**Kick-off: six-rotor inspection drone for hire**

Our customer rents survey and inspection equipment to fire services and power-line crews. It wants a battery-powered industrial hexacopter with a stabilised zoom camera. Hirers handle the units roughly, and a damaged one must be back on hire the same day by swapping parts. Plan for 120 a year for five years.

**Flight**
- With the camera: 14.7 kg, about 1,300 W in hover, 0.9 h on a charge.
- It must lift a 10 kg payload instead of the camera. Total take-off mass must stay under 25 kg, the limit of its operating class.
- It works in rain and survives a 3 g landing at full mass.

**Size**
- At most 2.5 m across turning blades and 750 mm high.
- For the van, no piece longer than 1.1 m. Two people set it up in ten minutes without tools.

**Must fit**
- The customer's battery packs: 22.2 V, 27 Ah, 204 × 64 × 118 mm, 3.3 kg each.
- Payloads in its stock, which bolt to four M4 points on a 100 mm square.
- The chosen zoom block: 50 mm wide, 60 mm high, 98 mm long, 280 g.

**Camera**
- Pan 150° each way, tilt from 90° down to 45° up, level the picture through 40° of roll, and turn at 100°/s.

**Safety**
- The motors can be stopped even if the flight computer hangs. No single broken wire may stop them in the air.

**Cost and shop**
- Works cost: €7,000, without packs.
- We machine aluminium and assemble instruments. We have no composite laminating, so carbon parts can only be bought finished. Tooling money covers six plastic moulds at most.

# The design

## What the loads come to

I estimate 16.3 kg with the camera: packs 6.6, arms and rotors 4.4, body 2.7, landing gear 0.9, gimbal 1.2 and wiring 0.5 kg. That is already over the 14.7 kg asked. With 10 kg in the gimbal's place it is 16.3 − 1.2 + 10 = 25.1 kg.

- Heavy hover: 25.1 × 9.81 / 6 = 41 N per rotor.
- Climb and gusts: 70 N per rotor, 1.7 times that.
- Payload: 100 N on the base plate in hover, 294 N in a 3 g landing.
- Landing at 3 g: 25.1 × 9.81 × 3 / 4 = 185 N per leg.

## Rotor size, packs and breaking down for the van

Hover power comes from disc area. At 26.7 N a 28-inch rotor needs 140 W ideally. With a rotor merit of 0.7 and a drive efficiency of 0.8, six need 1,500 W.

| Choice | Option | Result |
|---|---|---|
| Propeller | 24 inch | 1,750 W, 0.7 h; loses |
| | **28 inch** | 1,500 W, 0.8 h |
| | 31 inch, filling the 2.5 m limit | 1,350 W, but an arm packs at 1,102 mm with its propeller turned along it, and peak torque rises to 2.4 N m, above the motor's 2.3; loses |
| Packs | one | 0.56 h, and one 150 A plug cannot pass the 270 A peak; loses |
| | **two** | 1,200 Wh, 0.8 h |
| | three | 0.9 h, but the class limit leaves 6.6 kg of payload; loses |
| Arms | folding down | 542 to 618 mm beyond the joint, while the arm axis is 439 mm up, so they cannot hang down while it stands; a broken arm stays on the aircraft; loses |
| | **plug-in** | 988 mm packed, with the propeller turned along the arm; a spare goes on by hand |
| Arm tube | carbon, 1 mm wall | 0.46 kg for six; dearer |
| | **7075, 0.6 mm wall** | 0.49 kg for six; bought as tube, sawn and drilled |

The rotor axes lie on a 775 mm radius. Neighbouring blades of 711 mm then pass 64 mm apart, and the sweep is 2,261 mm.

## Arms that a hirer can change

At the tube's root the moment is 70 N × 569 mm = 40 N m. Over a section modulus of 581 mm³ that gives 69 MPa. Even tripled at the rivet hole it is about 210 MPa, well under 7075-T6's yield of about 500; fatigue there is still to be worked out. A 1 mm aluminium wall would add 0.3 kg.

A spigot on each arm enters its socket by 50 mm, and an M45 × 1.5 collar draws its flange home. The order of engagement protects the contacts: the key finds its slot 23.5 mm before home, the collar its thread at 14 mm, the contacts each other at 8.5 mm. Long and short arms of each rotor hand have their own key quarter, so a wrong arm cannot stand upright. A ball plunger clicks into the collar's skirt.

## Rotors

Each propeller sits directly on an outrunner rated 1.55 N m, 2.3 N m at peak.

- Heavy hover: 266 W ideal / 0.7 = 380 W; at an estimated 2,800 rpm that is 1.3 N m.
- At 70 N: 594 / 0.7 = 850 W; at about 3,650 rpm that is 2.2 N m, too close to the peak rating for an estimate: a thrust stand on nearly empty packs must show 70 N, or the motor must grow.

Two 6902 bearings carry the shaft. A 60 A controller in the pod covers the 45 A peak. One aluminium motor mount takes the thrust into the tube. The plastic pod round it is a fairing, and its floor holes admit cooling air and drain water.

## Body, power and stopping

Six socket blocks between two 2 mm frame rings take the arm loads; the shell is a skin. Both packs stand side by side in a 142 × 210 mm bay. Two 150 A plugs share the peak of 6 × 45 = 270 A.

The compass sits on the mast, some 250 mm above the distribution board and 105 mm above the pack leads. Pins and keys at each joint hold its heading.

The rear button and the radio each shut a gate in the six throttle lines, outside the processor's control. Each stop needs two signals to agree, so one open lead cannot cut the motors.

## Landing gear

Each leg of 16 × 1.5 mm 7075 tube overhangs its saddle by 300 mm. 185 N × 0.3 m = 55 N m over 227 mm³ gives 244 MPa. The saddles pass through the belly pan and bear on the base plate, so the pan carries no landing load.

## Gimbal

Three like direct-drive joints give 0.15 N m, 0.3 N m at peak. Pan is the worst: about 0.9 kg with a radius of gyration under 80 mm is at most 0.0058 kg m². Reaching 130°/s in 0.1 s takes 0.13 N m. The camera hangs 34 mm ahead of the pan axis to balance the roll joint behind it.

Four damper balls of 2.6 N/mm under 1.06 kg bounce at 16 Hz, below the rotors' estimated 36 to 61 Hz. Stops limit the travel, so loose cores can twist through the hollow shafts without slip rings.

## Who makes what

Five moulds go to the two shells, the two pod halves and the tee. Pods run at 720 of each half a year and tees at 480. The belly pan and cover are printed, which saves two more moulds.

| Pieces | Material | Process |
|---|---|---|
| Shells, pods, tees | PA6-GF30 | injection moulded; drafted, slides for the upper shell's facets and the tees' bores |
| Belly pan, cover, mast head and dome, antenna mounts, camera case and bezel | PA12 | nylon powder printing, painted |
| Frame rings, gimbal stops | 7075-T6 | laser-cut |
| Base, tray, mount and damper plates, lids, caps | 6061-T6 | laser-cut, threads added in a jig |
| Mount feet | 5052-H32 | laser-cut, bent |
| Sockets, collars, motor bases and bells, gimbal housings and bells, mast | 6061-T6 | turned, then milled or drilled |
| Spigots | 7075-T6 | turned, milled |
| Socket blocks, saddles, clamp caps, gimbal arms | 6061-T6 | milled |
| Motor mounts | 6061-T6 | turned on square bar, milled |
| Arm tubes, skids, arches | 7075-T6 | sawn or bent tube |
| Frame posts, heat sinks, propeller plates, spacers, pan shroud | 6061-T6 | turned; fins, threads and holes added |
| Shafts | stainless 303 | turned |
| Sensor weight, its insulator | stainless 304, PET | laser-cut |
| Cover gasket, tray pad | foam | cut |
| Nose lens | acrylic | laser-cut |
| Boards | FR4 | etched, reflowed |

Propellers, motor kits, bearings, speed controllers, connectors, radio, dampers, camera block, glass and fasteners are bought.

## Wires, assembly and service

Power and signal leads run inside sockets and tubes. The gimbal harness runs in lidded channels in its arms and crosses the dampers in a slack loop.

Frame first, then shell, sockets, base plate with its boards, belly pan, landing gear and gimbal. The arms are built apart and plugged in. Tray, packs and cover close the body. The tray lifts out to reach the flight controller.

In the field, collars release the arms, and thumb screws the cover, gear and gimbal. The gimbal hangs on four shoulder screws while its thumb screws go in. Propellers stay on their arms.

## Check against the brief

None of the changes below is in the model that follows yet; those to weight, payload points, legs, leads, arm tubes and button hold up its release.

- Mass with camera, 14.7 kg: **missed**, 16.3 kg estimated.
- Hover at 1,300 W for 0.9 h: **missed**, 1,500 W and 0.8 h, with no reserve. Shedding 1.6 kg plus what the changes below add would cure the mass, and not cheaply, but 1,500 × (14.7 / 16.3)^1.5 = 1,285 W lasts 0.93 h only on emptied packs: will the customer take both misses?
- 10 kg payload under 25 kg: **missed** by 0.1 kg; the body must shed 0.2 kg plus what the changes below add, and until then the customer must stop at what a weighed aircraft leaves under 25 kg, by estimate 9.8 kg less what they add.
- Sweep 2.5 m: met, 2,261 mm. Height 750 mm: met, 648 mm.
- Longest piece 1.1 m: met, 988 mm.
- Ten-minute set-up: no tools needed; time to be tested.
- Same-day repair: arms, gimbal, gear and cover swap by hand. Sockets and shells are bonded, so damage there takes a spare body: will the customer stock some?
- Packs: met, two take 128 × 204 mm of the 142 × 210 mm bay. Zoom block: met, its case is up to 79 × 89 × 124 mm inside, and 64 mm wide at the tilt joint.
- Payload pattern: the four M4 points are there, but the gimbal's shoulder screws stand 11 mm below the belly. **Missed** for a flat payload plate, which needs four 12 mm M4 spacers, turned in by hand; their bending is to be worked out.
- Camera travel: met; stops at ±170° pan for 150°, ±45° roll for 40°, 120° down for 90° and 70° up for 45°. Speed: met, rated 130°/s for 100°/s.
- 3 g landing: the legs hold by calculation when all four take the load evenly, 244 MPa against about 500; one-sided landings, tees, saddles and the loaded base plate to be drop-tested. On one skid two legs see 2 × 244 = 488 MPa, barely under yield: the tube needs a thicker wall, as saddles, caps and tees have no room for a larger diameter.
- Rain: to be tested. The gimbal joints rely on a narrow gap instead of a seal; if water passes, their drivers must be coated.
- Independent stop: met by the circuit; to be proved by test.
- No single-wire cut: met for the stop leads only. A broken lead in an arm, or throttle core between the boards, stops that rotor; landing on five is to be tested. Each rotor's supply, signal and phase leads and its throttle core must be doubled, with more poles in the arm connector. A broken pack lead puts heavy hover's 140 A or so on one 150 A plug and its pack's fuse; whether both hold must be worked out.
- €7,000: not costed; a priced list of parts and labour must come before release. Sawn aluminium tube, five moulds and printed low-volume covers serve it.
- No laminating, at most six moulds: met, with five.
- 120 a year: the processes suit it; shop hours are still to be planned.

Trade-off I accept: the upper shell has sections of about 5 mm at the cover recess that may sink.

Not accepted:
- Thin arm tubes will dent and be swapped, but an overlooked dent may fold one in flight; dented samples must hold 105 N, 1.5 times the gust load, or the wall must grow, and the weight with it.
- A hand can reach the button only past the blades, so it is for rotors at rest, and the radio stops running ones. It lies some 850 mm inside their rear edge, so head and shoulders lean in too: its gate must open only after a delay that lets the whole person out.

design.py (build123d, millimetres) builds the pieces and their assembly, and ends with product, the parts list, where each made piece names the folder of its shop programs. Its other words: bodies: what moves as one, the first standing still; joins: how the copies of a body hold; joints: a tree, each at 0 in the pose drawn; stops: copies that meet at the end of a range; cables: drawn only; order: each copy with the way it comes from, and how far; show: about six seconds of the product at work; yearly: how many are made in a year; spec: the ratings, loads, sizes and flows of such a product; drives: what moves each axis; tools: tool points with their payload; balances: it walks, flies, swims or balances. Part 1 of 4:

FILE: design.py
"""Industrial hexacopter with its zoom camera gimbal. The nose points to -y."""
import functools
import math

from build123d import *


# ---- Skeleton
ROTOR_R = 775
ARM_Z = 439
ARM_ANGLES = [60 * k for k in range(6)]
SIDE_ARMS, CORNER_ARMS = (0, 3), (1, 2, 4, 5)
BLADE_ANGLES = (105, 142, 35, 65, 125, 48)
CW_ARMS, CCW_ARMS = (1, 3, 5), (0, 2, 4)  # neighbours turn opposite ways, so three propellers are of the other hand

# ---- Screw holes: clearance, core drill, pitch
CLEAR = {2: 2.4, 2.5: 2.9, 3: 3.4, 4: 4.5}
CORE = {2: 1.6, 2.5: 2.05, 3: 2.5, 4: 3.3}
PITCH = {2: 0.4, 2.5: 0.45, 3: 0.5, 4: 0.7}
SINK = 2.3  # countersink over screw diameter, for ISO 10642
PIN_PRESS, SHAFT_PRESS = 0.02, 0.05  # interference of dowels, and of a rotor's shaft in its bell
JOURNAL_PLAY, WAVE_SET = 0.01, 0.1  # g5 journals slide in their bearings, so that a wave washer can preload the pair; its squeeze on each side

# ---- Body skin. Rows: height, half width, front, rear, fullness, cheek edge, ridge half width, ridge and ridge edge ahead of the body
BELLY_Z, SEAM_Z = 363, 382
BODY_ROWS = [
    (BELLY_Z, 95, 145, 152, 4.4, 64, 30, 22, 13),
    (368, 101, 152, 160, 4.6, 66, 31, 21, 13),
    (SEAM_Z, 104, 156, 166, 4.7, 68, 32, 21, 13),
    (410, 105, 157, 169, 4.7, 65, 31, 22, 15),
    (ARM_Z, 106.5, 158.5, 171.5, 4.7, 65, 26, 23, 18),
    (470, 104.5, 151, 169, 4.5, 68, 14, 21, 18),
    (492, 102, 145, 165, 4.2, 73, 5, 15, 14),
    (503, 100, 142, 162, 4.0, 75, 30, 10, 8),
    (514, 95, 138, 156, 3.8, 74, 58, 4, 1),
    (524, 80, 129, 138, 3.4, 62, 49, 0, 0),
    (532, 58, 102, 108, 2.9, 45, 35, 0, 0),
    (537, 26, 50, 52, 2.4, 20, 15, 0, 0),
]
BODY_WALL, PAN_FLOOR, LIP_H, SHELL_GAP, BOND = 1.8, 2, 4, 0.5, 0.18
WALL_FILLET = BODY_WALL / 2  # where the shells' walls meet in an inside corner; the corner behind it has one wall more
# A pocket takes the vestige of each shell's gate: one in the lower shell's rim, closed by a tab and filled by the seam's adhesive, and two in the belly pan's shoulder
GATE_W, GATE_Y, GATE_POCKET = 6, 65, (7.4, 0.6)  # the pocket's length and depth
GATE_PAD, PAN_LAND, PAN_POCKET_W = (0.8, 12), 0.8, 2.2  # thickness and height of a pad inside the lower shell at each gate; the pan's skin outside its pockets, and their width
PAN_RECESS = 0.9  # the floor is thinner under the base plate's windows
PAN_ROOM = [(0, 2.5), (2, 2.4), (5, 2.2), (10, 1.9), (15, BODY_WALL)]  # height over the floor, level distance from the skin: it grows where the wall leans
TAB_W, TAB_T, TAB_H, TAB_DRAFT = 9, 1, 5, 0.6  # the lower shell's tabs enter the upper one
TABS = [(0, y, way, 0) for y in (-GATE_Y, GATE_Y) for way in (-1, 1)] + [(s * x, 0, 0, way) for x, way in ((14, -1), (32, 1)) for s in (-1, 1)]  # from x, y toward the wall
PAN_SCREWS = [(x, y) for x in (-76, 76) for y in (-56, 56)] + [(0, -131), (0, 131)]
COVER_PLAN = (92, 128, 146, 5)  # half width, front, rear, fullness
LEDGE_Z, LEDGE_T, LEDGE_W, RECESS_DRAFT = 506, 2.4, 7, 1 / 40
GROOVE_BLEND, GROOVE_SECTIONS = 20, 30  # the groove behind the cover's recess ends in a round, which runs into both walls at this angle
GASKET_T, GASKET_SET, COVER_STOP_D = 2, 1.4, 7.5  # four stops under the cover squeeze the foam by 30 %
CROWN_ROWS = [(527, 64, 96), (533, 60, 90), (538, 53, 81), (541, 38, 60), (542, 18, 30)]  # height, half width, half length
CROWN_Y, CROWN_WALL, CROWN_BLEND, COVER_WALL = -4, 2.4, 12, 1.6
COVER_SCREWS = [(x, y) for x in (-71, 71) for y in (-107, 107)]
COVER_HOLE = 5  # the printed cover and the moulded shell shrink differently, so the M4 thumb screws have 1 of room
COVER_SEAT_Z, LUG_D, LUG_H, INSERT_HOLE = 524, 11, 11, (5, 9)
CONTACT, CONTACT_Y, CONTACT_H, CONTACT_FOOT = (14, 8), -112, (8, 10), (10, 4)  # the receiver's two contact blocks, which meet as the cover closes
FLARE = {"side": [(-36, 45), (-28, 35), (-20, 27.5), (-10, 22.5), (0, 20.5)],  # from the flare's end: along the arm, radius
         "corner": [(-80, 34), (-60, 32), (-40, 27), (-20, 22), (0, 20.5)]}
CHEEK = [(70, 503), (40, 499), (8, 489), (20, 466), (28, 442), (44, 447), (60, 452)]  # x, z of each sunk facet
CHEEK_DEPTH = 2
FLARE_BACK = 70  # from the socket's mouth to the flare's end
LENS_T, LENS_Z, LENS_BACK = 5, (399, 487), 158
BUTTON_Y, BUTTON_Z, BUTTON_D, BUTTON_SEAT = 172.5, ARM_Z, 10, 3.5  # safety button, worked on the ground with the rotors at rest

# ---- Frame
BLOCK_H, BLOCK_W, BLOCK_T, BLOCK_HOLES = 44, 41, 20, [(t, r) for t in (-17.5, 17.5) for r in (-5.5, 5.5)]
BLOCK_R = {"side": 78, "corner": 129}  # inner faces
RING_T = 2
LOWER_RING_Z, UPPER_RING_Z = ARM_Z - BLOCK_H / 2 - RING_T, ARM_Z + BLOCK_H / 2
RING_CORNERS = [(101, 30), (98, 95), (93, 118), (55, 140)]
BAY, GUARD_L, GUARD_Y, BUFFER_L = (142, 210, 12), 60, 55, 100  # battery opening: width, length, corner; the guards on its sides, and the buffers at its ends
LEAD_BACK, NOTCH_W, NOTCH_BACK, NOTCH_R = 6, 32, 2, 4  # the leads drop this far inside each block
BASE_T, BASE_Z = 3, BELLY_Z + PAN_FLOOR
BASE_CORNERS = [(87, 45), (93, 64), (93, 76), (76, 122), (44, 139), (30, 139)]
BASE_WINDOWS = [(s * x, s * y, w, h) for x, y, w, h in ((0, 94, 88, 64), (59, 0, 46, 72), (0, 38, 44, 40), (21, 0, 18, 24)) for s in (-1, 1)]
POSTS = [(sx * x, sy * y) for x, y in ((87, 70), (38, 133)) for sx in (-1, 1) for sy in (-1, 1)]
POST_D, POST_L, POST_THREAD, POST_DRILLED = 6, LOWER_RING_Z - BASE_Z - BASE_T, 8, 11
TRAY_POSTS, TRAY_RISE, TRAY_STUD, TRAY_T = [(x, y) for x in (-58, 58) for y in (-43, 43)], 18, 6, 2.5
TRAY_THREAD = 8  # usable thread in a bought post
PACK, PACK_R, PAD_T = (64, 204, 118), 10, 3
PACK_X = PACK[0] / 2  # the straps draw the packs together
PACK_LOOP, PACK_OUTLET, OUTLET_Y = (20, 84, 9), (22, 10, 8), 79  # lifting loop, and where the leads leave
STRAP_Y, STRAP_W, STRAP_T, STRAP_LAP, STRAP_SLOT, TRAY_EAR = 62, 20, 2, 40, (2.6, 22), (5.5, 30)
INLET_X, INLET_Y, INLET_CUT, INLET_PITCH, POLE_PITCH = 21.5, 122, (26.6, 14), 34, 12.5  # panel socket with two 7 mm contacts; plus is at -x in both
INLET_KEY = 3  # the two rear corners of plug, socket and cut-out are bevelled, so each goes in one way round
RADIO, RADIO_Y, RADIO_HOLES = (50, 28, 16), -121, [(-20, -7), (20, -7)]

# ---- Boards
BOARD_T, SPACER_H, SPACER_D = 1.6, 5, 4.2  # the spacers are self-clinching standoffs M3, tapped right through, so no screw or stud can bottom
PDB_CORNERS, PDB_Z = [(80, 100), (70, 116), (48, 129)], BASE_Z + BASE_T + SPACER_H
PDB_HOLES, PAYLOAD_WAY = [(x, y) for x in (-62, 62) for y in (-78, 78)], 10
SCREW_WAY, DAMPER_WAY = 6, 15  # the board is open over each payload screw, and round each damper
FC_SIZE, FC_Y = (72, 56), -40
# Controller and weight, 72 g together, ride on four hollow silicone balls of 0.45 N/mm: 25 Hz, under the rotors' 36 to 61 Hz and their blades' 72 to 122 Hz
FC_DAMPER_H, FC_BALL, FC_BALL_ENDS = 12, (11, 0.5), (1.5, 4)  # the ball's diameter and wall; its lower and upper hexagon
WEIGHT_W, WEIGHT_T, INSULATOR_T = 42, 2, 0.5
FC_HOLES = [(x, y) for x in (-31, 31) for y in (-15, 15)]
WEIGHT_Z = BASE_Z + BASE_T + FC_DAMPER_H
FC_Z = WEIGHT_Z + WEIGHT_T + INSULATOR_T
TRAY_Z = PDB_Z + BOARD_T + TRAY_RISE
PACK_Z = TRAY_Z + TRAY_T + PAD_T
ARM_LEAD_HOLE, PACK_LEAD_HOLE, BOARD_HOLE = 4.5, 4.4, 3.2
LEAD_T, POWER_PLUG_H = 3.6, 24  # XT60: half its pitch, and its height with the plug in
SIGNAL_T = [14 * side for side in (1, 1, -1, -1, 1, -1)]  # the signal plug, beside each arm's line
PLUG_H, PLUG_DEPTH = 2.2, 2.5  # JST GH: lead over the board, mouth ahead of the part's middle
PDB_PLUGS = {"controller": (0, -96), "radio": (-20, -106), "lamp": (20, -106), "payload": (0, 24)}
FC_PLUGS = {"power": (0, -24), "receiver": (22, -24), "radio": (-22, -24), "button": (10, 24), "left pack": (-INLET_X, 24), "right pack": (INLET_X, 24)}

# ---- Arm coupling
MOUTH_R = {"side": 203, "corner": 279}
STUB_D, SHANK_D, SOCKET_BORE, SOCKET_REAR_BORE, SEAT_LEAD = 38, 37, 33, 35, 0.2
STUB_BORE = 36  # between the shank and the connector's seat
HEAD_HOLES, HEAD_HOLE_D, HEAD_HOLE_R, HEAD_HOLE_L = 20, 3, 19.2, 22  # lighten the head; the key's slot and the detent each take the place of one
SEAL_BORE, GUIDE_L = 32, 26  # the bore steps down behind the key's slot, so the O-ring passes the slot untouched
COUPLING_D, COUPLING_PITCH, HEAD_L = 45, 1.5, 25  # M45 x 1.5
INSERT_D, INSERT_L, INSERT_FLANGE, INSERT_SEAT, INSERT_LAND = 30, 14, 1.5, 53.5, 5  # power connector
INSERT_KEY, POLE_R, SIGNAL_R, PIN_L = (3, 15.8, 4), 4.5, 9, 9  # its keyway: width, reach, depth; its pins
NOSE_L, FLANGE_D, FLANGE_T, TAIL_L = 50, 41, 3, 36  # spigot
SPIGOT_BORE, SPIGOT_WAIST = 30.8, 27.5  # the wall is thick only under key and O-ring
SEAL_Z, SEAL_W, SEAL_D = -32, 2.1, 29.6  # groove for O-ring 29 x 1.5
# The key meets its slot 23.5 before the arm is home, the collar its thread 14 before, and the contacts each other 8.5 before.
KEY_D, KEY_Z, KEY_R, KEY_SLOT = 5, -21, 12.7, (5.1, 18.2, 24)  # slot: width, reach, depth
KEY_TURNS = (90, 180, 0, -90, 0, 180)  # long and short arms of each hand have their own quarter, so an arm stands upright only in a socket of its kind
RIVET_D, RIVET_IN = 3.2, 18  # from each end of the tube: the rivets clock and lock spigot and motor mount
RIVET_Z = FLANGE_T + RIVET_IN
DETENT_D, DETENT_Z, DETENT_R, DETENTS, NOTCH_D, NOTCH_AT, SKIRT_L = 4, -17, 22.3, 12, 3, 21.9, 5  # a ball plunger clicks into the collar's skirt
COLLAR_D, COLLAR_L, COLLAR_LIP, FLUTES, FLUTE_D, FLUTE_DEPTH, FLUTE_L = 52, 26, 4, 12, 20, 1.8, 20
COLLAR_SEAL_Z, COLLAR_SEAL_D = 5, 38.4  # groove for O-ring 36 x 1.5, which keeps rain out of the collar
TUBE_D, TUBE_WALL = 36, 0.6
TUBE_BORE = TUBE_D - 2 * TUBE_WALL
TUBE_LEAD = (0.35, 1.2)  # depth, length: a polished 16 degree lead-in, over which the collar's greased O-ring slides on
TAIL_GAP, TAIL_WALL = 0.15, 0.9  # bond line and wall of what is bonded into the tube
TAIL_R = TUBE_BORE / 2 - TAIL_GAP

# ---- Motor pod: a fairing round the motor mount. Rows: along the arm from the motor's axis, half width, edge radius
POD_R, POD_H, POD_EDGE, POD_WALL, POD_NECK, POD_DRAFT = 46, 18, 5, 1.2, 85, 1.5
POD_ROWS = [(0, POD_R, POD_EDGE), (-12, 44.8, 5.2), (-26, 40.6, 6), (-42, 33, 8), (-58, 25, 11.5), (-72, 19.8, 15.5), (-POD_NECK, 18, 17.2)]
POD_BOSSES, POD_BOSS_D, POD_SEAT = [(36, 0), (-41, -22), (-41, 22)], 6.5, 2  # the lower half comes off on three screws; the floor under their heads
POD_VENTS = [side * angle for angle in (30, 60, 90, 120) for side in (-1, 1)]
ROOF_VENT_D, FLOOR_VENT_D = 12, 11  # air enters by the floor, passes controller and windings, and is thrown out under the bell's rim
SINK_D, SINK_FLANGE, SINK_OUT, SINK_IN, SINK_SLOTS = 42, 46, 3, 1.5, (-16.5, -10.5, -4.5, 4.5, 10.5, 16.5)
PHASE_PITCH, PHASE_D = 4.2, 3.5  # the motor's three leads
SINK_SLOT, ESC, ESC_PITCH, ESC_PAD = (3, 4), (56, 28), 28, 0.5

# ---- Motor mount: a barrel from the tube, and a deck on two webs that straddle the speed controller; it alone carries the motor
BARREL_D, BARREL_BORE, BARREL_TAIL, BARREL_RING, BARREL_FLARE = 32.6, 31, 28, 1.5, 3  # the ring is the shoulder that the tube stops on
DECK_Z, DECK_W, DECK_T, DECK_BACK, DECK_FRONT = POD_H - POD_WALL - 0.1, 40, 2.2, -33, 19  # the pod's roof is bonded to the deck
BULKHEAD_T, WEB_T, WEB_SLOPE, WEB_R = 2.5, 1.3, 30, 5.5
TUBE_END = -POD_NECK - BARREL_RING
TUBE_L = {kind: ROTOR_R + TUBE_END - r - FLANGE_T for kind, r in MOUTH_R.items()}

# ---- Rotor motor, heights from the underside of its base
MOTOR_D, BASE_D, BASE_PLATE = 87, 84, 1.2
FOOT_W, FOOT_H, FOOT_PLAY = 36, 2, 0.3  # the square foot passes clear through the pod's roof, and its screws clamp it to the deck, metal on metal
PILOT_D, PILOT_H = 31, 1.5  # centres the foot in the deck
FOOT_D, FOOT_PCD, VENTS, VENT_D, VENT_R = 48, 40, 12, 14, 32.5
MOTOR_Z = DECK_Z + FOOT_H  # from the arm's axis
BEARING = (15, 28, 7)  # 6902
BEARING_Z, SEAT_PRESS = (-1, 13), 0.02  # C3 bearings in N7 with retaining compound, which holds them when the aluminium seat loosens at 80 C
WAVE_GAP = 0.8
STATOR_D, STATOR_BORE, STATOR_Z, STACK = 81, 34, 7, 10
RING_Z, RING_BORE = (6, 19), 85
BELL_RIM, BELL_TOP, BELL_T, SEAT_Z, SEAT_D = 23.5, 25.5, 1.2, 34, 32
SHAFT_HEAD, SHAFT_END, SHAFT_BORE, PILOT_BORE, PROP_PILOT = (17.5, 3), -4, 12.5, 7.5, 10
SHIM_T, CLIP = 0.2, (14.3, 1)  # DIN 471: groove diameter, thickness
PROP_PCD, HUB_D, HUB_H, PLATE_T = 23, 34, 11, 3
# 28 x 9.2 inch blade. Rows: radius, trailing and leading edge, their heights, thickness, camber
BLADE_ROWS = [
    (0, -14, 14, 5.5, 5.5, 8, 0),
    (20, -14.5, 14.5, 4.6, 6, 7.6, 0.8),
    (45, -17, 15.5, 0.5, 7.5, 6, 1.8),
    (70, -29, 20, -6.5, 9, 4.6, 3),
    (100, -38, 26, -9, 11, 4, 3.5),
    (150, -35, 26, -4.5, 11, 3.6, 3.2),
    (220, -29, 22, 0, 10, 2.9, 2.4),
    (290, -22, 18, 3.5, 9, 2.2, 1.6),
    (342, -15, 14, 5.5, 8.5, 1.6, 1),
    (355.5, -13, 9, 6, 8.2, 1.4, 0.7),
]
BLADE_LAND = 0.5

# ---- Landing gear
LEG_D, ARCH_WALL, SKID_WALL, ARCH_Y = 16, 1.5, 0.8, 104
SKID_X, SKID_L, SLEEVE_D, SLEEVE_L, SLEEVE_END = 375, 910, 28, 165, 10
SKID_Z = SLEEVE_D / 2
ARCH_BENDS = ((190, 30), (350, 50))  # radius, angle
LEG_SLOPE = sum(angle for _, angle in ARCH_BENDS)
TEE_D, TEE_L, TEE_H, TEE_FLOOR, TEE_SCREW_Z, TEE_BOSS, TEE_BORE = 21.5, 34, 42, 12, 28, (8, 10.2), LEG_D + 0.2
TEE_PAD = (2.5, 30, 100)  # rubber under each tee: thickness, length, angle of wrap
CLAMP_X, CLAMP_W, CLAMP_T, CLAMP_GAP, CLAMP_PITCH, CLAMP_R = 61, 34, 10, 1, 25, 2
SADDLE_L, SADDLE_T, SADDLE_PITCH, SADDLE_THREAD, CAP_L = 28, 22, 19, (11, 14), 20  # a saddle passes through the belly pan and bears on the base plate
SADDLE_POCKET = (25, 16, 12.5, 3.5)  # in its back: length, width, depth, corner
ARCH_Z = BASE_Z - SADDLE_T - CLAMP_GAP / 2

# ---- Mast and antennas
MAST_Y, MAST_D, MAST_H, MAST_FOOT, MAST_NECK, MAST_TAPER = 25, 24, 78, (31, 3), 19, 22
MAST_Z, MAST_STUD, MAST_SPIGOT, MAST_BORE, MAST_SEAT = CROWN_ROWS[-1][0], (16, 13), (22.4, 5), (10, 20.5), 4.5
MAST_NUT = (20, 5)  # across flats, height
MAST_SEAM = (25, 0.8, 0.3)  # height, width, depth
# The compass is keyed to the cover at every joint: a pin under the mast, a notch in its spigot for the head's key, and two pegs of the head in the receiver
MAST_PIN, MAST_NOTCH, RECEIVER_PEGS, PEG_D = (2, 13), (4, 4), [(-15.5, 5), (15.5, 5)], 2  # the pegs lie off the middle, so the receiver goes on one way round
MAST_SEAL = (21.6, 1.6)  # seat for O-ring 17 x 2
HEAD_D, HEAD_H, DOME_H, HEAD_WALL, RECEIVER = 48, 13, 15, 1.6, (38, 9)
DOME_MARK = (5, 0.6)  # the dimple in the dome's top
MOUNT_TONGUE = (3, 6)  # enters a notch in the shell and sets the antenna upright
ANTENNA_ARMS, ANTENNA_BACK, ANTENNA_D, ANTENNA_L, MOUNT_DROP, COAX_DROP = (0, 1, 2, 3), 36, 9, 89, 27, 21

# ---- Gimbal
TILT_Y, TILT_Z = -34, 201  # the camera hangs ahead of the pan axis, and balances the roll joint and the arms behind it
PAN_Z, ROLL_Y, TILT_X = 345, TILT_Y + 138, 66  # the rear rims of the three joints
JOINT_D, JOINT_L, CUP_D, CUP_H, CUP_FLOOR, RIM_PCD, RIM_ANGLES = 47, 46, 39, 12, 3.5, 43, (60, 180, 300)
JOINT_GROOVES, JOINT_GROOVE = (8.5, 11, 13.5), (1, 0.4)  # heights; width, depth
SMALL_BEARING, SMALL_BEARING_Z, SMALL_SEAT_PRESS = (8, 16, 5), (12, 24), 0.012  # 688
SMALL_STATOR, SMALL_STATOR_Z, SMALL_STACK, SMALL_RING = (37, 19), 18, 7, (42, 17, 27)
JOINT_GAP, SMALL_WAVE_GAP, SMALL_CLIP, SMALL_SHAFT_END, SMALL_SHAFT_BORE = 0.5, 0.7, (7.6, 0.8), 7.5, 5
# Travel between the stops. The pilot commands pan to 168, roll to 40 and tilt from -90 to 45; the rest takes up the lean of the aircraft.
RANGES = {"pan": (-170, 170), "roll": (-45, 45), "tilt": (-120, 70)}
STOP_PIN_AT = {"pan": 180, "roll": 90, "tilt": 180}  # where each bell's pin stands in its housing at zero
STOP_PIN_D, STOP_PIN_R, STOP_HUB_R, STOP_R, STOP_T, STOP_FLAT = 3, 16.5, 14.5, 18, 2, 9
DRIVER_HOLES, PHASE_HOLE = [(-8, -12), (-8, 12)], (-14, 0)
LINK_W, TONGUE_T, TONGUE_R, TONGUE_HOLES = 18, 4.5, 10.5, [(14.5, -4.5), (14.5, 4.5)]
CHANNEL_W, LINK_FLOOR, LID_T, LID_START, LID_SCREW, JOINT_CAP_T = 6, 1.5, 1, 22.5, 26, 1.5
PAN_KNEE, ROLL_KNEE = (36, 44), (32, 44)  # where each cranked arm leaves its straight legs
SHROUD_D, SHROUD_H, SHROUD_T = 58, 18, 1.5
HARNESS_WAY, HARNESS_D, PAYLOAD_PLUG, PAYLOAD_FLAT, PAYLOAD_NOSE = 30, 2.2, 14, 6, 3  # a flat clocks plug and socket in their plates
# The mount hangs by keyholes on four shoulder screws, clear of the socket, until the thumb screws draw it up. The two pairs differ, so it goes on one way round
HANGERS, HANGER, KEYHOLE = [(s * x, y) for x, y in ((27, -40), (33, 40)) for s in (-1, 1)], (4, 10, 7, 3), 8  # shoulder and head: diameter, length; the slide
STANDOFF_D = 7.1  # self-clinching standoffs M4 in the base plate
MOUNT_T, MOUNT_W, MOUNT_PITCH, FOOT_T, PLATE_X_T = 3, 116, 100, 2, 2.5
DAMPERS, DAMPER_D, DAMPER_H = [(x, y) for x in (-78, 78) for y in (-45, 45)], 20, 16
DAMPER_WALL, DAMPER_END, DAMPER_BOSS = 2, 1.5, (6, 5)  # the balls are hollow, so the gimbal rides below the rotors' speed; each insert's boss: diameter, depth
HARNESS_LOOP = [(19, -6), (21, 13)]  # slack under the payload plug, which leaves the gimbal free on its dampers
FOOT_SCREWS, FOOT_WEB, FOOT_ANGLE, FOOT_KNEE, FOOT_START = [(39, -8), (39, 8)], 40, 70, 51, 33
# Camera. Rows: along the lens axis, half width, half height
CAMERA_X, CAMERA_N, CAMERA_WALL, CAMERA_FRONT = -13, 2.5, 1.6, -50
CAMERA_ROWS = [(-38, 41, 46), (20, 41, 46), (48, 40.5, 45), (64, 37, 41), (74, 29, 32), (79, 16, 18)]
SNOUT_W, WINDOW, GLASS_T, BEZEL_SCREWS = 68, (60, 48), 1.5, (-16, 16)
ZOOM, ZOOM_FRONT, ZOOM_HOLES, CAMERA_BOSS = (50, 90, 60), -43, [(x, y) for x in (-12, 12) for y in (-12, 32)], 52


# ---------------------------------------------------------------- drawing aids
LOW = (Align.CENTER, Align.CENTER, Align.MIN)
HIGH = (Align.CENTER, Align.CENTER, Align.MAX)


def polar(r, angle):
    return r * math.cos(math.radians(angle)), r * math.sin(math.radians(angle))


def kind_of(arm):
    return "side" if arm in SIDE_ARMS else "corner"


def on_arm(arm, r, t=0):
    """The place r along an arm and t to its left."""
    (x, y), (u, v) = polar(r, ARM_ANGLES[arm]), polar(t, ARM_ANGLES[arm] + 90)
    return x + u, y + v


def chamfered(points):
    """Corners (a, b) or (a, b, chamfer) as plain corners."""
    out = []
    for k, p in enumerate(points):
        for q in (points[k - 1], points[(k + 1) % len(points)]) if len(p) > 2 else ():
            f = p[2] / math.dist(p[:2], q[:2])
            out.append((p[0] + (q[0] - p[0]) * f, p[1] + (q[1] - p[1]) * f))
        out += [p] * (len(p) == 2)
    return out


def half_section(points):
    """The sketch of a turned piece, from (radius, height) corners."""
    return Face(Wire.make_polygon([(r, 0, z) for r, z in chamfered(points)]))


def quartered(corners):
    """An outline from the corners of its first quarter."""
    half = [*corners, *[(-x, y) for x, y in reversed(corners)]]
    return half + [(-x, -y) for x, y in half]


def drill_point(d, angle=118):
    return d / 2 / math.tan(math.radians(angle / 2))


def tapped(d, depth, drilled):
    """A blind tapped hole, downward from z = 0."""
    r = CORE[d] / 2
    return Solid.revolve(half_section([(0, 0), (d / 2, 0), (d / 2, -depth), (r, -depth), (r, -drilled), (0, -drilled - drill_point(2 * r))]), 360, Axis.Z)


def fair(rows, count):
    """Rows at even steps, on curves through the given rows that never overshoot them."""
    steps = [math.hypot(b[0] - a[0], max(abs(v - u) for u, v in zip(a[1:4], b[1:4]))) for a, b in zip(rows, rows[1:])]
    rates = [[(v - u) / h for u, v in zip(a, b)] for a, b, h in zip(rows, rows[1:], steps)]
    slopes = [rates[0], *([2 * p * q / (p + q) if p * q > 0 else 0 for p, q in zip(a, b)] for a, b in zip(rates, rates[1:])), rates[-1]]
    out = []
    for i in range(count):
        s, k = i * sum(steps) / (count - 1), 0
        while k < len(steps) - 1 and s > steps[k]:
            s, k = s - steps[k], k + 1
        t, h = s / steps[k], steps[k]
        out.append([(1 + 2 * t) * (1 - t) ** 2 * a + t * (1 - t) ** 2 * h * p + t * t * (3 - 2 * t) * b + t * t * (t - 1) * h * q
                    for a, b, p, q in zip(rows[k], rows[k + 1], slopes[k], slopes[k + 1])])
    return out


def curve(points, closed=False):
    return Edge.make_spline([Vector(p) for p in points], periodic=closed, parameters=list(range(len(points) + closed)))


def oval_point(w, front, rear, n, angle):
    """On a full oval, angle 0 at the front (-y) and 90 at +x."""
    c, s = polar(1, angle)
    length = front if c > 0 else rear
    k = (abs(s) ** n + abs(c) ** n) ** (-1 / n)
    return w * s * k, -length * c * k


def oval(w, front, rear, n, z=0, inset=0):
    return Face(Wire([curve([(*oval_point(w - inset, front - inset, rear - inset, n, a), z) for a in range(0, 360, 9)], True)]))


# ---------------------------------------------------------------- body
def body_section(z, w, front, rear, n, cheek, ridge, ahead, edge):
    """One level of the body: the nose's ridge, two cheeks, and the flanks with the tail."""
    base = lambda x: -front * (1 - abs(x / w) ** n) ** (1 / n)
    crest = [(x := ridge * k / 2, base(x) - ahead + (ahead - edge) * (k / 2) ** 2, z) for k in range(-2, 3)]
    side = [(x := ridge + (cheek - ridge) * k / 4, base(x) - edge * (1 - k / 4), z) for k in range(5)]
    start = math.degrees(math.atan2(cheek / w, -base(cheek) / front))
    flank = [(*oval_point(w, front, rear, n, start + (360 - 2 * start) * k / 32), z) for k in range(33)]
    return Wire([curve(crest), curve(side), curve(flank), curve([(-x, y, z) for x, y, z in reversed(side)])])


def body_row(z):
    rows = fair(BODY_ROWS, 400)
    a, b = next((a, b) for a, b in zip(rows, rows[1:]) if b[0] >= z)
    return [u + (v - u) * (z - a[0]) / (b[0] - a[0]) for u, v in zip(a, b)]


def body_level(z, inset):
    """The body's outline at one height, drawn in by inset."""
    z, w, front, rear, *rest = body_row(z)
    return Face(body_section(z, w - inset, front - inset, rear - inset, *rest))


@functools.cache
def body_skin():
    return Solid.make_loft([body_section(*row) for row in fair(BODY_ROWS, 36)])


@functools.cache
def body_room():
    """The skin less its wall, from the pan's floor to under the brow."""
    rows, out = fair(BODY_ROWS, 36), []
    for a, row, b in zip(rows, rows[1:], rows[2:]):
        if row[0] < BODY_ROWS[-3][0]:
            wall = [BODY_WALL * math.hypot(1, (sum(b[i] for i in ks) - sum(a[i] for i in ks)) / (b[0] - a[0])) for ks in ((1,), (2, 7), (3,))]
            out.append([row[0], *(v - t for v, t in zip(row[1:4], wall)), *row[4:]])
    out[0][0] = BASE_Z
    return Solid.make_loft([body_section(*row) for row in out])


def flare(arm, wall=0):
    """The trumpet that blends an arm's stub into the body."""
    points = [Vector(r - wall * 1.2, 0, x) for x, r in FLARE[kind_of(arm)]]
    deep = Vector(points[0].X, 0, points[0].Z - 3)
    edges = [curve(points), *Wire.make_polygon([points[-1], (0, 0, 0), (0, 0, deep.Z), deep, points[0]], close=False).edges()]
    solid = Solid.revolve(Face(Wire(edges)), 360, Axis.Z)
    if wall:
        solid = solid & Solid.make_cylinder(50, 90, Plane((0, 0, -8), z_dir=(0, 0, -1)))
    return along(arm, MOUTH_R[kind_of(arm)] - FLARE_BACK) * solid


def along(arm, r):
    """On an arm's axis: z points outward and x down."""
    return Pos(0, 0, ARM_Z) * Rot(0, 0, ARM_ANGLES[arm]) * Pos(r, 0, 0) * Rot(0, 90, 0)


def lens_outline():
    """(y, z) corners of the nose lens: three on its arc, then its back."""
    low, high = LENS_Z
    arc = [(-(row := body_row(z))[2] - row[7] - 1, z) for z in (low, (low + high) / 2, high)]
    return [(round(y, 1), z) for y, z in arc] + [(-LENS_BACK, high), (-LENS_BACK, low)]


def cheek_prisms(corners=CHEEK, margin=0):
    """The outlines of the two sunk facets, drawn out toward the front."""
    with BuildPart() as prisms:
        with BuildSketch(Plane.XZ.offset(100)) as outline:
            Polygon(*corners, align=None)
            fillet(outline.vertices(), 2)
            if margin:
                offset(amount=margin)
            mirror(about=Plane.YZ)
        extrude(amount=130)
    return prisms.part


def cheeks(body, *outline):
    """What the facets take from the front of a body."""
    return cheek_prisms(*outline) - Pos(0, CHEEK_DEPTH, 0) * body


def cover_recess(z, wall=0):
    with BuildPart() as recess:
        add(Solid.make_loft([oval(*COVER_PLAN, z + up, -wall - up * RECESS_DRAFT).outer_wire() for up in (0, 40)], ruled=True))
        fillet(recess.faces().sort_by(Axis.Z)[0].edges(), WALL_FILLET + wall)
    return recess.part


def groove_section(at, out):
    """What fills the groove above its round, at one place on the recess's back. The round is smaller at the corners, where the groove is low."""
    behind_cheek = at.Y < 0 and at.X < CHEEK[0][0] + 4 * BODY_WALL
    high, low = (wall_point(at + out * r - Vector(0, CHEEK_DEPTH * behind_cheek), (0, 0, 1))[0].Z - at.Z for r in (WALL_FILLET / 2, 2 * WALL_FILLET))
    slope = 1.5 * WALL_FILLET / (high - low)
    tip = (WALL_FILLET / 2 + high * slope) / (slope + RECESS_DRAFT)
    lean, inward = math.degrees(math.atan(slope)), math.cos(math.radians(GROOVE_BLEND))
    spread = math.tan((math.atan(slope) + RECESS_DRAFT) / 2)
    z = max(tip - WALL_FILLET * inward / spread, WALL_FILLET + BODY_WALL)
    centre, radius = Vector(z * RECESS_DRAFT + (tip - z) * spread, z), (tip - z) * spread / inward
    first, last = 180 - GROOVE_BLEND, lean + GROOVE_BLEND
    arc = [centre + Vector(polar(radius, a)) for a in (first, (first + last) / 2, last)]
    start, end = arc[0] + Vector(polar(2, first + 90)), arc[2] + Vector(polar(8, last - 90))
    rest = Wire.make_polygon([arc[2], end, (end.X, tip + 6), (start.X, tip + 6), start, arc[0]], close=False)
    return Plane(at, x_dir=out, z_dir=out.cross(Vector(0, 0, 1))) * Wire([Edge.make_three_point_arc(*arc), *rest.edges()])


def groove_fill():
    back = oval(*COVER_PLAN, LEDGE_Z - LEDGE_T, -BODY_WALL).outer_wire()
    flank = [(back @ u, (back % u).cross(Vector(0, 0, 1))) for u in (k / (2 * GROOVE_SECTIONS) for k in range(1, GROOVE_SECTIONS))]
    front, rear = ((Vector(0, (back @ u).Y, (back @ u).Z), Vector(0, way)) for u, way in ((0, -1), (0.5, 1)))
    half = Solid.make_loft([groove_section(*station) for station in (front, *flank, rear)])
    return [half, half.mirror(Plane.YZ)]


BUTTON_PLANE = Plane.XZ.offset(-BUTTON_Y).location * Pos(0, BUTTON_Z)


@functools.cache
def shell_outside():
    with BuildPart() as shell:
        add(body_skin())
        add([flare(arm) for arm in range(6)])
        fillet(shell.edges(Select.NEW), WALL_FILLET)
        add(cheeks(body_skin()), mode=Mode.SUBTRACT)
        with Locations(BUTTON_PLANE):
            Cylinder(8, BUTTON_SEAT, align=LOW)
        split(bisect_by=Plane.XY.offset(SEAM_Z))
        add(cover_recess(LEDGE_Z), mode=Mode.SUBTRACT)
        with Locations(*[(x, y, LEDGE_Z) for x, y in COVER_SCREWS]):
            Hole(INSERT_HOLE[0] / 2, INSERT_HOLE[1])  # blind, for M4 heat-set inserts
    return shell.part


@functools.cache
def shell_hollow():
    """The room inside the shell, with every opening through its wall."""
    behind_cheeks = [(CHEEK[0][0] + 6, LEDGE_Z + 24), (CHEEK[2][0] - 2, LEDGE_Z + 24), *CHEEK[2:]]
    with BuildPart() as hollow:
        add(body_room())
        add([flare(arm, BODY_WALL) for arm in range(6)])
        fillet(hollow.edges(Select.NEW), WALL_FILLET + BODY_WALL)
        add(cheeks(body_room(), behind_cheeks, BODY_WALL), mode=Mode.SUBTRACT)
        # ledge, lugs and bosses for the cover
        add(cover_recess(LEDGE_Z - LEDGE_T, BODY_WALL), mode=Mode.SUBTRACT)
        add(groove_fill(), mode=Mode.SUBTRACT)
        extrude(oval(*COVER_PLAN, LEDGE_Z - 5, LEDGE_W), 10, dir=(0, 0, 1))
        extrude(cover_lugs(LEDGE_Z + 6), LEDGE_T + 6, dir=(0, 0, -1), mode=Mode.SUBTRACT)
        with Locations((0, CONTACT_Y + CONTACT[1] / 2 + 1, LEDGE_Z - LEDGE_T)):
            Box(CONTACT[0] + 4, 17, 9, align=(Align.CENTER, Align.MAX, Align.MIN), mode=Mode.SUBTRACT)  # shelf for the receiver's socket
        with Locations((0, CONTACT_Y, LEDGE_Z)):
            Box(CONTACT_FOOT[0] + 0.2, CONTACT_FOOT[1] + 0.2, 8)
        with Locations(*[(x, y, LEDGE_Z - LUG_H) for x, y in COVER_SCREWS]):
            Cone(LUG_D / 2 - 0.7, LUG_D / 2 - 0.5, LUG_H - 1, align=LOW, mode=Mode.SUBTRACT)
        for arm in range(6):
            with Locations(along(arm, MOUTH_R[kind_of(arm)] - FLARE_BACK + 1)):
                Cylinder(STUB_D / 2 + BOND, 21, align=HIGH)
                if arm in ANTENNA_ARMS:
                    with Locations((COAX_DROP - 1, 0)):
                        Box(4.6, 2.6, 34, align=HIGH)  # way for the antenna lead
                        Box(4.6, MOUNT_TONGUE[1] + 0.3, MOUNT_TONGUE[0] + 1.3, align=HIGH)
        with Locations((0, -LENS_BACK, LENS_Z[0] - 0.25)):
            Box(LENS_T + 2 * BOND, 40, LENS_Z[1] - LENS_Z[0] + 0.5, align=(Align.CENTER, Align.MAX, Align.MIN))
        with Locations(BUTTON_PLANE):
            Cylinder(10.5, BUTTON_SEAT, align=LOW, mode=Mode.SUBTRACT)
            Cylinder(BUTTON_D / 2 + 0.2, 4 * BUTTON_SEAT)
    return hollow.part


def shell_half(keep):
    with BuildPart() as shell:
        add(shell_outside())
        add(shell_hollow(), mode=Mode.SUBTRACT)
        split(bisect_by=Plane.XY.offset(ARM_Z), keep=keep)
    return shell.part


def make_upper_shell():
    return shell_half(Keep.TOP)


def wall_point(start, way):
    """Where a ray from inside meets the shell, and the wall's normal there."""
    return max(body_room().find_intersection_points(Axis(start, way)), key=lambda hit: hit[0].dot(Vector(way)))


def shell_tab(x, y, *toward):
    """It stands on a drafted rib that runs out in the lower shell's wall."""
    at, normal = wall_point((x, y, ARM_Z), (*toward, 0))
    out = Vector(normal.X, normal.Y).normalized()
    wall = lambda h: (wall_point(at + Vector(0, 0, h) - out * 20, out)[0] - at).dot(out)
    face = wall(TAB_H) - BOND
    back = lambda h: face - TAB_T - (TAB_H - h) * math.tan(math.radians(TAB_DRAFT))
    foot = next(h for h in range(-6, -54, -3) if wall(h) < back(h) - 0.15)
    root = [(wall(h) + BODY_WALL / 2, h) for h in (foot, foot / 2, 0)]
    with BuildPart() as tab:
        with BuildSketch(Plane(at, x_dir=out, z_dir=out.cross(Vector(0, 0, 1)))):
            Polygon((back(foot), foot), *root, (face, 0), (face - 0.3, TAB_H), (back(TAB_H), TAB_H), align=None)
        extrude(amount=TAB_W, both=True)
        with BuildSketch(Plane(at + Vector(0, 0, foot - 1), x_dir=out, z_dir=(0, 0, 1))):
            Rectangle(12, TAB_W)
        extrude(amount=TAB_H + 2 - foot, taper=TAB_DRAFT, mode=Mode.INTERSECT)
    return tab.part


def shell_tabs():
    return [shell_tab(*tab) for tab in TABS]


def gate_pocket():
    with BuildPart() as pocket:
        with Locations(wall_point((0, GATE_Y, ARM_Z), (1, 0, 0))[0]):
            Box(4 * BODY_WALL, *GATE_POCKET, align=HIGH)
    return pocket.part


def gate_pads():
    """Each thickens the lower rim at a gate, and runs out in the wall."""
    thick, high = GATE_PAD
    with BuildPart() as pads:
        for z, proud, width in ((SEAM_Z, thick, GATE_W + 0.4), (SEAM_Z + high, -0.1, GATE_W - 0.4)):
            with BuildSketch(Plane.XY.offset(z)):
                with Locations((body_row(z)[1] - BODY_WALL / 2, 0)):
                    Rectangle(BODY_WALL / 2 + proud, width, align=(Align.MAX, Align.CENTER))
        loft()
        mirror(about=Plane.YZ)
    return pads.part.solids()


def make_lower_shell():
    with BuildPart() as shell:
        add(shell_half(Keep.BOTTOM))
        add(gate_pocket(), mode=Mode.SUBTRACT)
        add(shell_tabs() + gate_pads())
    return shell.part


def cover_lugs(z):
    with BuildSketch(Plane.XY.offset(z)) as lugs:
        for x, y in COVER_SCREWS:
            with Locations((x + math.copysign(4, x), y + math.copysign(2, y))):
                SlotCenterToCenter(math.hypot(8, 4), LUG_D, rotation=math.degrees(math.atan2(y / abs(y), 2 * x / abs(x))))
    return lugs.sketch


def saddle_places():
    return [Pos(x, y, BASE_Z) for x in (-CLAMP_X, CLAMP_X) for y in (-ARCH_Y, ARCH_Y)]


def saddle_holes():
    return [(p.position.X + x, p.position.Y + y) for p in saddle_places() for x, y in SADDLE_HOLES]


def mount_holes():
    return [(x * MOUNT_PITCH / 2, y * MOUNT_PITCH / 2) for x in (-1, 1) for y in (-1, 1)]


def base_windows():
    with BuildSketch() as windows:
        for x, y, w, h in BASE_WINDOWS:
            with Locations((x, y)):
                RectangleRounded(w, h, 8)
    return windows.sketch


def make_belly_pan():
    with BuildPart() as pan:
        add(body_skin())
        split(bisect_by=Plane.XY.offset(SEAM_Z), keep=Keep.BOTTOM)
        extrude(body_level(SEAM_Z, BODY_WALL + SHELL_GAP), LIP_H, dir=(0, 0, 1))
        loft([body_level(BASE_Z + high, inset) for high, inset in PAN_ROOM], mode=Mode.SUBTRACT)
        extrude(Pos(0, 0, -3) * body_level(SEAM_Z, 2 * BODY_WALL + SHELL_GAP), 12, dir=(0, 0, 1), mode=Mode.SUBTRACT)
        with Locations(*[(side * (body_row(SEAM_Z)[1] - PAN_LAND - PAN_POCKET_W / 2), 0, SEAM_Z + LIP_H) for side in (-1, 1)]):
            Box(PAN_POCKET_W, GATE_POCKET[0], LIP_H + GATE_POCKET[1], align=HIGH, mode=Mode.SUBTRACT)
        with BuildSketch(Plane.XY.offset(BELLY_Z)):
            with Locations(*PAN_SCREWS):
                Circle(CLEAR[3] / 2)
            with Locations(*[tuple(p.position)[:2] for p in saddle_places()]):
                RectangleRounded(SADDLE_L + 0.8, CLAMP_W + 0.8, CLAMP_R + 0.4)
            with Locations(*mount_holes()):
                Circle(STANDOFF_D / 2 + 0.4)
            with Locations(*HANGERS):
                Circle(HANGER[0] / 2 + 0.4)
            with Locations((0, 122), (0, -122)):
                Circle(1.5)  # drains
            Circle(PAYLOAD_PLUG / 2 + 1)
        extrude(amount=PAN_FLOOR, mode=Mode.SUBTRACT)
        tips = [(s * x, y) for x, y in FOOT_SCREWS for s in (-1, 1)]
        with BuildSketch(Plane.XY.offset(BASE_Z)):
            add(base_windows())
            with Locations(*tips):
                Circle(4, mode=Mode.SUBTRACT)
        extrude(amount=-PAN_RECESS, mode=Mode.SUBTRACT)
        with Locations(*[(x, y, BELLY_Z) for x, y in tips]):
            Hole(2.5, 0.8)  # room for screw tips
    return pan.part


def crown(drop=0):
    return Solid.make_loft([Wire([Edge.make_ellipse(b, a, Plane((0, CROWN_Y, z - drop), x_dir=(0, 1, 0)))]) for z, a, b in fair(CROWN_ROWS, 9)])


def make_cover():
    rim = LEDGE_Z + GASKET_SET
    with BuildPart() as room:
        add(Pos(0, 0, -COVER_WALL) * body_skin())
        extrude(oval(*COVER_PLAN, rim - 1, SHELL_GAP + 2), 40, dir=(0, 0, 1), mode=Mode.INTERSECT)
        add(crown(CROWN_WALL))
        with Locations((0, MAST_Y, MAST_Z - MAST_SEAT)):
            Cylinder(16, 10, align=LOW, mode=Mode.SUBTRACT)
        with Locations((0, CONTACT_Y, LEDGE_Z + sum(CONTACT_H))):
            Box(*CONTACT, 15, align=LOW, mode=Mode.SUBTRACT)  # seat for the receiver's plug
    with BuildPart() as cover:
        add(body_skin())
        extrude(oval(*COVER_PLAN, rim, SHELL_GAP), 40, dir=(0, 0, 1), mode=Mode.INTERSECT)
        add(crown())
        fillet(cover.edges(Select.NEW), CROWN_BLEND)
        add(room.part, mode=Mode.SUBTRACT)
        with Locations((0, MAST_Y, MAST_Z + 0.5)):
            Cylinder(16.5, MAST_SEAT + 0.5, align=HIGH)
            Cylinder(MAST_FOOT[0] / 2 + 0.2, 0.5, align=HIGH, mode=Mode.SUBTRACT)
            Hole(MAST_SEAL[0] / 2, MAST_SEAL[1] + 0.5)
            Hole(MAST_STUD[0] / 2 + 0.2, 10)
            with Locations((0, MAST_PIN[1])):
                Hole(MAST_PIN[0] / 2 + 0.15, 4)
        with Locations((0, CONTACT_Y, LEDGE_Z + sum(CONTACT_H))):
            Box(CONTACT_FOOT[0] + 0.2, CONTACT_FOOT[1] + 0.2, 2.2, align=LOW, mode=Mode.SUBTRACT)
        with Locations(*[(x, y, COVER_SEAT_Z) for x, y in COVER_SCREWS]):
            Cylinder(LUG_D / 2 - 0.5, COVER_SEAT_Z - rim, align=HIGH)
            Cylinder(COVER_STOP_D / 2, COVER_SEAT_Z - LEDGE_Z, align=HIGH)
            Cylinder(LUG_D / 2 - 0.7, 5, align=LOW, mode=Mode.SUBTRACT)
            Hole(COVER_HOLE / 2, 20)
    return cover.part


def make_cover_gasket():
    with BuildPart() as gasket:
        with BuildSketch():
            add(oval(*COVER_PLAN))
            add(oval(*COVER_PLAN, 0, LEDGE_W - 1), mode=Mode.SUBTRACT)
            add(cover_lugs(0))
            add(oval(*COVER_PLAN, 0, WALL_FILLET), mode=Mode.INTERSECT)
            with Locations(*COVER_SCREWS):
                Circle(COVER_STOP_D / 2 + 0.2, mode=Mode.SUBTRACT)
        extrude(amount=GASKET_T)
    return gasket.part


def make_nose_lens():
    *arc, top, bottom = lens_outline()
    with BuildPart() as lens:
        with BuildSketch():
            with BuildLine():
                ThreePointArc(*arc)
                Polyline(arc[2], top, bottom, arc[0])
            make_face()
        extrude(amount=LENS_T)
    return lens.part


# ---------------------------------------------------------------- motor pod and propeller
def pod_section(x, w, edge, h):
    """Half of the pod across the arm: a flat top, round edges and drafted sides."""
    lean = math.radians(POD_DRAFT)
    cy = w - (h - edge) * math.tan(lean) - edge / math.cos(lean)
    at = lambda s, a: Vector(x, s * (cy + edge * math.cos(a)), h - edge + edge * math.sin(a))
    arcs = [Edge.make_three_point_arc(*(at(s, a) for a in (lean, math.pi / 4, math.pi / 2)[::s])) for s in (1, -1)]
    left, right = Vector(x, w, 0), Vector(x, -w, 0)
    return Wire([Edge.make_line(left, at(1, lean)), arcs[0], Edge.make_line(at(1, math.pi / 2), at(-1, math.pi / 2)), arcs[1], Edge.make_line(at(-1, lean), right), Edge.make_line(right, left)])


@functools.cache
def pod_half(wall=0):
    """The upper half of the teardrop, or with a wall the room inside it."""
    sections = [pod_section(x, w - wall, edge - wall, POD_H - wall) for x, w, edge in fair(POD_ROWS, 12)]
    with BuildPart() as half:
        add(Solid.make_loft(sections))
        revolve(Face(sections[0]) & Solid.make_box(2, 60, 30, Plane((-1, 0, -1))), Axis((0, 0, 0), (0, 0, -1)), 180)
    return half.part


def foot_holes():
    return [polar(FOOT_PCD / 2, a) for a in (45, 135, 225, 315)]


def vent_holes(angles=range(0, 360, 360 // VENTS)):
    return [polar(VENT_R, a) for a in angles]


def motor_foot(play):
    with BuildSketch() as foot:
        Circle(FOOT_D / 2 + play)
        Rectangle(FOOT_W + 2 * play, FOOT_W + 2 * play, mode=Mode.INTERSECT)
    return foot.sketch

def upper_pod_features():
    """The screw bosses, and the holes that the core forms."""
    roof = POD_H - POD_WALL
    with BuildPart() as bosses:
        with Locations(*POD_BOSSES):
            Cone(POD_BOSS_D / 2 - 0.4, POD_BOSS_D / 2 - 0.2, roof + 0.2, align=LOW)
    with BuildPart() as holes:
        with Locations(*POD_BOSSES):
            Cone(1.25, 1.1, roof - 0.3, align=LOW)
        with BuildSketch(Plane.XY.offset(roof - 1)):
            add(motor_foot(FOOT_PLAY))
            with Locations(*vent_holes(POD_VENTS)):
                Circle(ROOF_VENT_D / 2)
            with Locations((0, VENT_R)):
                Circle(VENT_D / 2)  # for the lead grommet
        extrude(amount=POD_WALL + 1)
    return bosses.part, holes.part


def lower_pod_features():
    """Screw wells and the holes that the cavity forms; the piece is drawn upside down."""
    with BuildPart() as wells:
        with Locations(*POD_BOSSES):
            Cone(3 + POD_WALL, 3.3 + POD_WALL, POD_H - POD_WALL + 0.2, align=LOW)
    with BuildPart() as holes:
        with Locations(*POD_BOSSES):
            Cylinder(1.6, POD_SEAT + 1, align=LOW)
            with Locations((0, 0, POD_SEAT)):
                Cone(3, 3.3, POD_H - POD_SEAT, align=LOW)
        with Locations((0, 0, POD_H - POD_WALL)):
            Cylinder(SINK_D / 2 + 0.1, POD_WALL, align=LOW)
            with Locations(*vent_holes(POD_VENTS)):
                Cylinder(FLOOR_VENT_D / 2, POD_WALL, align=LOW)  # air inlets, which also drain the pod
    return wells.part, holes.part


def pod_shell(bosses, holes):
    with BuildPart() as pod:
        add(pod_half())
        add(pod_half(POD_WALL), mode=Mode.SUBTRACT)
        add(bosses)
        add(holes, mode=Mode.SUBTRACT)
    return pod.part


def make_pod_upper():
    return pod_shell(*upper_pod_features())


def make_pod_lower():
    return pod_shell(*lower_pod_features())


# The motor mount lies along its own z, outward from the motor's axis; x points down.
DECK = Plane((-DECK_Z, 0, 0), x_dir=(0, 0, 1), z_dir=(-1, 0, 0))
WEB_START, POD_RIVET_Z = DECK_BACK + BULKHEAD_T, TUBE_END - RIVET_IN


def barrel_profile(waist=True):
    r, bore, end, floor = BARREL_D / 2, BARREL_BORE / 2, TUBE_END - BARREL_TAIL, WEB_START + 1.5
    barrel = [(TUBE_D / 2, -POD_NECK), (r, -POD_NECK), (r, DECK_BACK - BARREL_FLARE)] * waist
    return [(TAIL_R - TAIL_WALL, end, 0.2), (TAIL_R, end, 0.4), (TAIL_R, TUBE_END), (TUBE_D / 2, TUBE_END), *barrel, (TUBE_D / 2, DECK_BACK), (DECK_W, DECK_BACK),
            (DECK_W, DECK_FRONT), (0, DECK_FRONT), (0, floor), (bore, floor), (bore, TUBE_END - 1), (TAIL_R - TAIL_WALL, TUBE_END - 4)]


def make_motor_mount():
    toe = DECK_Z - (DECK_FRONT - WEB_START) * math.tan(math.radians(WEB_SLOPE))
    with BuildPart() as mount:
        revolve(half_section(barrel_profile()), Axis.Z)
        with BuildSketch(Plane.XZ):
            Polygon((-DECK_Z, -POD_NECK), (DECK_Z, -POD_NECK), (DECK_Z, WEB_START), (toe, DECK_FRONT), (-DECK_Z, DECK_FRONT), align=None)
            with Locations((0, 1 - POD_NECK)):
                Rectangle(DECK_W, BARREL_TAIL + BARREL_RING + 1, align=(Align.CENTER, Align.MAX))
        extrude(amount=DECK_W / 2, both=True, mode=Mode.INTERSECT)
        with BuildSketch(DECK.offset(-DECK_T)):
            with Locations((WEB_START, 0)):
                RectangleRounded(2 * DECK_W, DECK_W - 2 * WEB_T, WEB_R, align=(Align.MIN, Align.CENTER))
        extrude(amount=-DECK_W, mode=Mode.SUBTRACT)
        with Locations(DECK):
            CounterSinkHole(PILOT_D / 2, PILOT_D / 2 + 0.3, DECK_T, 90)
            with Locations(*foot_holes()):
                Hole(CLEAR[4] / 2, DECK_T)
        with Locations(Pos(TAIL_R, 0, POD_RIVET_Z) * Rot(0, 90, 0)):
            Hole(RIVET_HOLE / 2, 3)
    return mount.part


def blade_stations(hand):
    """From tip to tip: for each station x and the points (y, height, thickness) of its camber line. Hand 1 turns anticlockwise."""
    rows = fair(BLADE_ROWS, 28)
    out = []
    for side, (r, trail, lead, low, high, thick, camber) in [(-1, row) for row in rows[:0:-1]] + [(1, row) for row in rows]:
        foil, line = math.tanh(r / 50), []
        for u in (k / 6 for k in range(7)):
            full = (1 - foil) * 4 * u * (1 - u) + foil * 2.6 * u * math.sqrt(1 - u)
            line.append((side * hand * (trail + (lead - trail) * u), low + (high - low) * u + camber * 4 * u * (1 - u), BLADE_LAND + (thick - BLADE_LAND) * full))
        out.append((side * r, sorted(line)))
    return out


def propeller(hand):
    """A stock carbon propeller with a solid hub, sold in balanced pairs."""
    sections = []
    for x, line in blade_stations(hand):
        top, bottom = ([(x, y, z + s * t / 2) for y, z, t in line] for s in (1, -1))
        sections.append(Wire([curve(top), Edge.make_line(top[-1], bottom[-1]), curve(bottom[::-1]), Edge.make_line(bottom[0], top[0])]))
    r = HUB_D / 2
    with BuildPart() as prop:
        add(Solid.make_loft(sections))
        revolve(half_section([(0, 0), (r - 0.2, 0), (r, HUB_H / 2), (r - 0.2, HUB_H), (0, HUB_H)]), Axis.Z)
        Hole(PROP_PILOT / 2, 20)
        with PolarLocations(PROP_PCD / 2, 4, 45):
            Hole(1.6, 20)
    return prop.part


def make_propeller_ccw():
    return propeller(1)


def make_propeller_cw():
    return propeller(-1)


# ---------------------------------------------------------------- camera
def camera_section(y, w, h, inset=0):
    return Wire([curve([((p := oval_point(w - inset, h - inset, h - inset, CAMERA_N, a))[0], y, p[1]) for a in range(0, 360, 15)], True)])


def camera_front(y, inset=0):
    return Face(camera_section(y, *CAMERA_ROWS[0][1:], inset))


def rim_holes():
    return [polar(RIM_PCD / 2, a) for a in RIM_ANGLES]


def tilt_plane(x):
    """Square to the tilt axis, as the tilt joint lies: z toward -x, x to the rear."""
    return Plane((x, 0, 0), x_dir=(0, 1, 0), z_dir=(-1, 0, 0))


WELL_X = TILT_X - JOINT_L - CAMERA_X  # the tilt bell's rim, from the lens axis
HATCH_X, DRIVER_WAY = -CAMERA_ROWS[0][1] - 1, 3.6
BEZEL_SCREW_Y, BEZEL_SCREW_Z = CAMERA_ROWS[0][0] + 6, CAMERA_ROWS[0][2] - 0.5
ZOOM_SEAT = CAMERA_ROWS[0][2] - 5


def make_camera_case():
    rows, (front, w, h) = fair(CAMERA_ROWS, 16), CAMERA_ROWS[0]
    with BuildPart() as case:
        add(Solid.make_loft([camera_section(*row) for row in rows]))
        add(Solid.make_loft([camera_section(y - 1 - (CAMERA_WALL - 1) * (y > 0), a, b, CAMERA_WALL) for y, a, b in rows]), mode=Mode.SUBTRACT)
        # well for the tilt joint
        with Locations(tilt_plane(WELL_X + CUP_H)):
            Cylinder(CAMERA_BOSS / 2, CUP_H + 2.5, align=LOW)
            Cylinder(JOINT_D / 2 + 0.2, CUP_H, align=LOW, mode=Mode.SUBTRACT)
            Hole(9, 20)
            with Locations(*rim_holes()):
                Hole(CLEAR[2] / 2, 20)
        # hatch that lets a driver reach the well's screws
        with Locations(tilt_plane(HATCH_X)):
            Cylinder(CAMERA_BOSS / 2, 8, align=HIGH)
            Hole(CUP_D / 2 + 0.1, 9)
            with Locations(*[Rot(0, 0, a) * Pos(RIM_PCD / 2, 0) for a in RIM_ANGLES]):
                Hole(DRIVER_WAY / 2, 9)
                Box(DRIVER_WAY, DRIVER_WAY, 18, align=(Align.MAX, Align.CENTER, Align.CENTER), mode=Mode.SUBTRACT)  # each way is a notch, open to the hatch
            with Locations(*[(-x, y) for x, y in rim_holes()]):
                Hole(0.85, 9)
        # posts under the zoom block
        with Locations(*[(x, y, -ZOOM[2] / 2) for x, y in ZOOM_HOLES]):
            Cylinder(4, h - ZOOM[2] / 2 - 1.2, align=HIGH)
            Hole(CLEAR[2] / 2, 20)
            with Locations((0, 0, ZOOM[2] / 2 - ZOOM_SEAT)):
                Cylinder(2.3, 10, align=HIGH, mode=Mode.SUBTRACT)
        with Locations(*[(x, BEZEL_SCREW_Y, BEZEL_SCREW_Z) for x in BEZEL_SCREWS]):
            Cylinder(2.8, 1.6, align=HIGH)
            Hole(1.2, 6)
    return case.part


def make_camera_bezel():
    front = CAMERA_ROWS[0][0]
    with BuildPart() as bezel:
        extrude(camera_front(CAMERA_FRONT, 1), front - CAMERA_FRONT, dir=(0, 1, 0))
        Box(SNOUT_W, 200, 200, mode=Mode.INTERSECT)
        extrude(camera_front(front), 2, dir=(0, -1, 0))
        extrude(camera_front(front, CAMERA_WALL + 0.25), 10, dir=(0, 1, 0))
        extrude(camera_front(front, 2 * CAMERA_WALL + 0.25), 10, dir=(0, 1, 0), mode=Mode.SUBTRACT)
        with Locations(*[(x, front, BEZEL_SCREW_Z - 4) for x in BEZEL_SCREWS]):
            Box(6, 10, 7, align=(Align.CENTER, Align.MIN, Align.MAX))
        with BuildSketch(Plane.XZ.offset(-CAMERA_FRONT - 1.5)):
            RectangleRounded(WINDOW[0] + 4.3, WINDOW[1] + 4.3, 6)
        extrude(amount=-3, mode=Mode.SUBTRACT)
        extrude(camera_front(CAMERA_FRONT + 4, 3) & Solid.make_box(SNOUT_W - 3.2, 20, 200, Plane((1.6 - SNOUT_W / 2, CAMERA_FRONT, -100))), front - CAMERA_FRONT - 4, dir=(0, 1, 0), mode=Mode.SUBTRACT)
        with BuildSketch(Plane.XZ.offset(-CAMERA_FRONT)):
            RectangleRounded(*WINDOW, 4)
        extrude(amount=-3, mode=Mode.SUBTRACT)
        with Locations(*[(x, BEZEL_SCREW_Y, BEZEL_SCREW_Z) for x in BEZEL_SCREWS]):
            Hole(0.85, 12)
    return bezel.part


# ---------------------------------------------------------------- landing gear
def arch_lengths():
    """The straight top, and the straight leg down to the skid's axis."""
    x = z = turned = 0
    for radius, angle in ARCH_BENDS:
        (c0, s0), (c1, s1) = polar(radius, turned), polar(radius, turned + angle)
        x, z, turned = x + s1 - s0, z + c0 - c1, turned + angle
    leg = (ARCH_Z - SKID_Z - z) / math.sin(math.radians(turned))
    return 2 * (SKID_X - x - polar(leg, turned)[0]), leg


def tee_place(side, y=0):
    return Pos(side * SKID_X, y, SKID_Z) * Rot(0, 0, 90 - 90 * side) * Rot(0, LEG_SLOPE - 90, 0)
